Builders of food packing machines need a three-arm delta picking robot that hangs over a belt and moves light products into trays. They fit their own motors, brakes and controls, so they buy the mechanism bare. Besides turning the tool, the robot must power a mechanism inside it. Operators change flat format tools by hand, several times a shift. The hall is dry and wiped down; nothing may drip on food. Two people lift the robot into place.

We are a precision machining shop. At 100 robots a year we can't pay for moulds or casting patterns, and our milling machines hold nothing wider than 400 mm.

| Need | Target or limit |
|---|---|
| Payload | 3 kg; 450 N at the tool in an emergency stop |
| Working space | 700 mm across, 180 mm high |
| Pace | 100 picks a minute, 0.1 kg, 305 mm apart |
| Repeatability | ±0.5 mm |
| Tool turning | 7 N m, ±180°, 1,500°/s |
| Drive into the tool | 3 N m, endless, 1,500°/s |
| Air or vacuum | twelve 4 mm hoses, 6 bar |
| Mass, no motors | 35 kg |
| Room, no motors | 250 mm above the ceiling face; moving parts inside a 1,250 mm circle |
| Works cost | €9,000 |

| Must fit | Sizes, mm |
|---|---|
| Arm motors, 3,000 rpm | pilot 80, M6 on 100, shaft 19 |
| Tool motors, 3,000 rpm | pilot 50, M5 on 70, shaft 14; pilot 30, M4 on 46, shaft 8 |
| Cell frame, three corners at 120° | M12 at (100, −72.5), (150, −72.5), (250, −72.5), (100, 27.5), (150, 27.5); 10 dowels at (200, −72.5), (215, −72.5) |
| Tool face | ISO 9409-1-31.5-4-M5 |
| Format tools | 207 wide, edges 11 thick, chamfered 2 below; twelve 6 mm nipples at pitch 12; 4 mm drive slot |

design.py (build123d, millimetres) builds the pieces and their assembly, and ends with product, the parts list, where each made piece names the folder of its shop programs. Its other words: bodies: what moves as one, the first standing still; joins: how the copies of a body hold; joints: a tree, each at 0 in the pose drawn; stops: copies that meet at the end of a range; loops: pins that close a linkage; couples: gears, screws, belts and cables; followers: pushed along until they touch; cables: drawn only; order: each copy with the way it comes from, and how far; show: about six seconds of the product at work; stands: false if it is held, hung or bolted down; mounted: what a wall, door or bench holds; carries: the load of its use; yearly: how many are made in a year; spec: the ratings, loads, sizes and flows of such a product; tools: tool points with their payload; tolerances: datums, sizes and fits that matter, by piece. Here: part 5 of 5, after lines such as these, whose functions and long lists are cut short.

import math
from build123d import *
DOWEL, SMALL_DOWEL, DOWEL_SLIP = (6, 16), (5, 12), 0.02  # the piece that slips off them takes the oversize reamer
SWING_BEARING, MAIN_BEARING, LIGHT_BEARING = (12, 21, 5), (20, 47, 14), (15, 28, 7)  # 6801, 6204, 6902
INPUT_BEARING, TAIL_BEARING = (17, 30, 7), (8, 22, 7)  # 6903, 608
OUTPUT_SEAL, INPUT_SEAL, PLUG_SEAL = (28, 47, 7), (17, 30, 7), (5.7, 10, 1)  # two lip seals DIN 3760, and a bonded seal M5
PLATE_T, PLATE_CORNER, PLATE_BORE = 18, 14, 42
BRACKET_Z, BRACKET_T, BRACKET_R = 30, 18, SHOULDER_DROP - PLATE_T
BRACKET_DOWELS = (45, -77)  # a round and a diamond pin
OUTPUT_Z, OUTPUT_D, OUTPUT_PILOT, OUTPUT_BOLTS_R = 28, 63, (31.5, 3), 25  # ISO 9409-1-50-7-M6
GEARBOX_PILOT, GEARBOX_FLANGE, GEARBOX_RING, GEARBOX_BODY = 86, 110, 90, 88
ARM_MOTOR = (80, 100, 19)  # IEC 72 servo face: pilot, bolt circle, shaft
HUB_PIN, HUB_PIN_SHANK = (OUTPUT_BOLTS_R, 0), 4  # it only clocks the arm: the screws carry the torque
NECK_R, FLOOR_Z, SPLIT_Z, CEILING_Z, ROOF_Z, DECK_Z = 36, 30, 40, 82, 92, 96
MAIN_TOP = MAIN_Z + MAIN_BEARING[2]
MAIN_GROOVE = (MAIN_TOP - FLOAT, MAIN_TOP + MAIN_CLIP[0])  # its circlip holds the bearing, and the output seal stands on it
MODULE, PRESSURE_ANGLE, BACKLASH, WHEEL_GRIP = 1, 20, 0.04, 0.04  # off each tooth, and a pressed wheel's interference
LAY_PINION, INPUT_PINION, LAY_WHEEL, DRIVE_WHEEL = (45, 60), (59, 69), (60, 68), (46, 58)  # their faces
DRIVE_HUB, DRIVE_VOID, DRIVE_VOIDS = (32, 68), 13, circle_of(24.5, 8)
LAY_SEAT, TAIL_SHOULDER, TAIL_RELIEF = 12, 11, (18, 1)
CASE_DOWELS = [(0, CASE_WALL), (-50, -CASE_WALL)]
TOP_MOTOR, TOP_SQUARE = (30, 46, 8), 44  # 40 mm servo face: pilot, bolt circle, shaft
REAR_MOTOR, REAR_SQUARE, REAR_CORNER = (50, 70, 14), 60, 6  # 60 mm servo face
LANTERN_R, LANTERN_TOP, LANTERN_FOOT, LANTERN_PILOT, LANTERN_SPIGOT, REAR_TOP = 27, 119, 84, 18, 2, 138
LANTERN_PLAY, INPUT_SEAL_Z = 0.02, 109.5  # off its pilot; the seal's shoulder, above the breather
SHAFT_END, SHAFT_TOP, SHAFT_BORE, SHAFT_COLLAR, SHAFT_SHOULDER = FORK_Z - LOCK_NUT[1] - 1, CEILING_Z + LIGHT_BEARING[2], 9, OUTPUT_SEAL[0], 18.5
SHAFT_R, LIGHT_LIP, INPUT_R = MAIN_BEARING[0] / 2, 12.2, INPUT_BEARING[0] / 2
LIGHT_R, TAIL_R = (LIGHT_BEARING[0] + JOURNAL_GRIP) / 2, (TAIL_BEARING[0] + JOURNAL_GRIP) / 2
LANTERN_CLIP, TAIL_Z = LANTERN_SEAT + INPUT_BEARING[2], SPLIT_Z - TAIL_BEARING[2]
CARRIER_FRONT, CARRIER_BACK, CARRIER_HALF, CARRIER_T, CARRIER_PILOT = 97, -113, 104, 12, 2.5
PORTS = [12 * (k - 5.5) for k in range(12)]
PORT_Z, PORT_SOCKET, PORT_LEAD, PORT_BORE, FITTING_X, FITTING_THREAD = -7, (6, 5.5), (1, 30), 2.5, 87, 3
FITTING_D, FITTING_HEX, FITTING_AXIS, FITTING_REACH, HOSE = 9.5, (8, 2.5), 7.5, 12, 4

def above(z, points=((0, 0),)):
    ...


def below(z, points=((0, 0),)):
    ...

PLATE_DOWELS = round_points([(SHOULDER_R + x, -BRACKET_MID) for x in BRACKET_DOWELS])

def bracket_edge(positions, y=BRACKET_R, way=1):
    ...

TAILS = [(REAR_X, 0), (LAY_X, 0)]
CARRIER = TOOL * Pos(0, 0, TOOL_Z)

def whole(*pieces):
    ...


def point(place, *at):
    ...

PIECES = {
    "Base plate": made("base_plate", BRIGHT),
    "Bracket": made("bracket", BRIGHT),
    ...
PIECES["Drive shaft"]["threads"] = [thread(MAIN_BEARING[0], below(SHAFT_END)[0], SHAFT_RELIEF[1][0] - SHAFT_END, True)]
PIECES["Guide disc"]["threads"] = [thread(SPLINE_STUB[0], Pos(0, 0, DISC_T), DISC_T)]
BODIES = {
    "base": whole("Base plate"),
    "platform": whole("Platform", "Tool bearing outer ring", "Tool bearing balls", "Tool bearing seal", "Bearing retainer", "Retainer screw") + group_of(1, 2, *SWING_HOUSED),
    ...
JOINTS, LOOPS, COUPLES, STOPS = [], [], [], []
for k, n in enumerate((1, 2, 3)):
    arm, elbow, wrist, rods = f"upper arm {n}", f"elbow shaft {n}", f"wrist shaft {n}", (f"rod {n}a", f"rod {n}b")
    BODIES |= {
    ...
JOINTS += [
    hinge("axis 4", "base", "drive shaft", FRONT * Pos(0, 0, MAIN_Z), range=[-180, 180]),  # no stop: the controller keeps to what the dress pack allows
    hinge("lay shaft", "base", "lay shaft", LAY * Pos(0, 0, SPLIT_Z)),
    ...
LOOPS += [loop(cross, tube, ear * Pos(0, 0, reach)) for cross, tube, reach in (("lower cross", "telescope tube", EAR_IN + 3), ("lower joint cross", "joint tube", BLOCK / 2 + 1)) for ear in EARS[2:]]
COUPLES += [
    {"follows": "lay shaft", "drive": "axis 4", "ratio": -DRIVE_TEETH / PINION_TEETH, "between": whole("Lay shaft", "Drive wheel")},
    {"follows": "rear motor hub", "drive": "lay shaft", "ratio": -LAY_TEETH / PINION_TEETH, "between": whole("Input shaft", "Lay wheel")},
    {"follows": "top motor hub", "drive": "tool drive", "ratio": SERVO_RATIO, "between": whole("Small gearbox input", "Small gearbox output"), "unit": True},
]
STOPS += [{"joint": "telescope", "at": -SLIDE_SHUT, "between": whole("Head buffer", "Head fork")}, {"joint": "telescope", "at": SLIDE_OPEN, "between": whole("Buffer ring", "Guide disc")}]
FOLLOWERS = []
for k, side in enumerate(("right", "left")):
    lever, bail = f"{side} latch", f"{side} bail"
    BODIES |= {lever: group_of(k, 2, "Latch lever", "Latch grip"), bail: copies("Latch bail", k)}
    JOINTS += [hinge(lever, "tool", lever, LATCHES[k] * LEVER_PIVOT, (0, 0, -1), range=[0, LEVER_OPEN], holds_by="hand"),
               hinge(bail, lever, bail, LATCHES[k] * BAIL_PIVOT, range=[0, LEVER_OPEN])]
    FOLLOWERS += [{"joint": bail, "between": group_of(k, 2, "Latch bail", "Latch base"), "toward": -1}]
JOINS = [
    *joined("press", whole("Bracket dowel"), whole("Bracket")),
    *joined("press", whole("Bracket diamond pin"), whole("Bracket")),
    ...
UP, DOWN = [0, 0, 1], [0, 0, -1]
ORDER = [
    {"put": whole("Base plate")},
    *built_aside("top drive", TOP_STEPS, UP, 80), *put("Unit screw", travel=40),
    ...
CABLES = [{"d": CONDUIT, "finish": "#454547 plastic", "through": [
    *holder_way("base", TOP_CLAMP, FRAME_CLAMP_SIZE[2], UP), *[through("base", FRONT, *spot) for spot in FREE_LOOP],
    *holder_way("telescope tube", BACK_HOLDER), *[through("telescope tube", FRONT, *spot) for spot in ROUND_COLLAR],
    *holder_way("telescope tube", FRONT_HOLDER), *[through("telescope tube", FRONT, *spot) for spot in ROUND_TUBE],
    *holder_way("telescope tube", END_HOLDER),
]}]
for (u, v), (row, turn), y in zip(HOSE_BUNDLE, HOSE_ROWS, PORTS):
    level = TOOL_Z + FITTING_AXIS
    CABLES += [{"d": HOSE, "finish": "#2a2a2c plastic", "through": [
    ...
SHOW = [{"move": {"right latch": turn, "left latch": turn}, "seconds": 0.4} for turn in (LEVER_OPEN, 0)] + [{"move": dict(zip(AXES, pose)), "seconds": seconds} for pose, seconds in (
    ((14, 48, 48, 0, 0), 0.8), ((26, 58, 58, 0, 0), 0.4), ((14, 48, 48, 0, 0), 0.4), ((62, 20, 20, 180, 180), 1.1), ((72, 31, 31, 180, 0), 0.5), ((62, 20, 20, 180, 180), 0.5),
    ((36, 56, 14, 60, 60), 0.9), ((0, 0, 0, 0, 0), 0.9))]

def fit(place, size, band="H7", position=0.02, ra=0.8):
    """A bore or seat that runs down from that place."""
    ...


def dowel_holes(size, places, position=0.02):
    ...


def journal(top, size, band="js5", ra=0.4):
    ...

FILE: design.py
# Each half of the gear case has its seats and dowel holes bored in one set-up. The centres of a mesh then lie within 0.05, and with the play of the
# sliding seats its backlash of 0.08 stays between 0.04 and 0.14. A diamond pin takes up the error in the distance of each pair of dowels.
FITS = {
    "Base plate": dowel_holes(DOWEL[0] + DOWEL_SLIP, below(-PLATE_T, PLATE_DOWELS), 0.05),
    "Bracket": [*dowel_holes(DOWEL[0], bracket_edge(BRACKET_DOWELS)), fit(Pos(0, 0, BRACKET_T), GEARBOX_PILOT, position=0.05)],
    "Shoulder hub": dowel_holes(HUB_PIN_SHANK, above(OUTPUT_Z, [HUB_PIN])),
    "Housing floor": [*dowel_holes(SMALL_DOWEL[0], above(SPLIT_Z, CASE_DOWELS)), fit(Pos(0, 0, MAIN_TOP), MAIN_BEARING[1]),
                      *[fit(place, TAIL_BEARING[1]) for place in above(SPLIT_Z, TAILS)]],
    "Housing": [*dowel_holes(SMALL_DOWEL[0] + DOWEL_SLIP, below(SPLIT_Z, CASE_DOWELS)), fit(*below(CEILING_Z), LIGHT_BEARING[1]),
                fit(*below(CEILING_Z, TAILS[1:]), TAIL_BEARING[1]), fit(*below(CEILING_Z, TAILS[:1]), 2 * LANTERN_PILOT)],
    "Lantern": [fit(Pos(0, 0, DECK_Z), 2 * LANTERN_PILOT - LANTERN_PLAY, "js6"), fit(Pos(0, 0, LANTERN_CLIP), INPUT_BEARING[1]),
                fit(Pos(0, 0, INPUT_SEAL_Z + INPUT_SEAL[2]), INPUT_SEAL[1], "H8", 0.05, 1.6)],
    "Input shaft": [journal(SPLIT_Z, 2 * TAIL_R), journal(LANTERN_CLIP, INPUT_BEARING[0]), journal(INPUT_SEAL_Z + INPUT_SEAL[2], INPUT_SEAL[0])],
    "Lay shaft": [journal(SPLIT_Z, 2 * TAIL_R), journal(LAY_WHEEL[1], LAY_SEAT + WHEEL_GRIP), journal(SHAFT_TOP, 2 * TAIL_R)],
    "Drive shaft": [journal(MAIN_TOP, MAIN_BEARING[0]), journal(MAIN_GROOVE[1] + OUTPUT_SEAL[2], SHAFT_COLLAR, "h8"),
                    journal(DRIVE_HUB[1], 2 * SHAFT_R + WHEEL_GRIP), journal(SHAFT_TOP, 2 * LIGHT_R)],
    "Lay wheel": [fit(Pos(0, 0, LAY_WHEEL[1]), LAY_SEAT)],
    "Drive wheel": [fit(Pos(0, 0, DRIVE_HUB[1]), 2 * SHAFT_R)],
}
TOLERANCES = {piece: {"general": "ISO 2768-mK", "features": features} for piece, features in FITS.items()}

product = {
    "name": "Four-axis delta picking robot mechanism",
    "yearly": 100,
    "pieces": PIECES,
    "bodies": BODIES,
    "joins": JOINS,
    "joints": JOINTS,
    "loops": LOOPS,
    "couples": COUPLES,
    "stops": STOPS,
    "followers": FOLLOWERS,
    "cables": CABLES,
    "order": ORDER,
    "show": SHOW,
    "tolerances": TOLERANCES,
    "tools": [{"on": "Tool flange-1", "at": point(CARRIER), "payload_kg": 3}],
    "carries": [{"on": whole("Carrier plate"), "newtons": 30}],
    "stands": False,
    "mounted": whole("Base plate", "Frame clamp"),
    "spec": {
        "grams": 28000,
        "loads": [
            {"on": "Tool flange-1", "newtons": 450, "way": DOWN, "at": point(CARRIER)},  # the payload in an emergency stop, at 15 g
            {"joint": "axis 4", "newton_metres": 7},
            {"joint": "tool drive", "newton_metres": 3},
            *[{"joint": f"axis {n}", "newton_metres": 248} for n in (1, 2, 3)],  # the motors' limit
            {"joint": "telescope", "newtons": 2950},  # all three arms at that limit, against a buffer
        ],
        "flows": [{"of": "air", "bar": 6, "bore": PORT_BORE, "in": point(CARRIER, FITTING_X - FITTING_REACH, PORTS[0], FITTING_AXIS), "out": point(CARRIER, CARRIER_FRONT - 1, PORTS[0], PORT_Z)}],
        "mates": [[piece, f"PCD {circle}"] for piece, circle in (("Motor adapter-1", ARM_MOTOR[1]), ("Rear motor flange-1", REAR_MOTOR[1]), ("Small gearbox flange-1", TOP_MOTOR[1]))],
    },
}
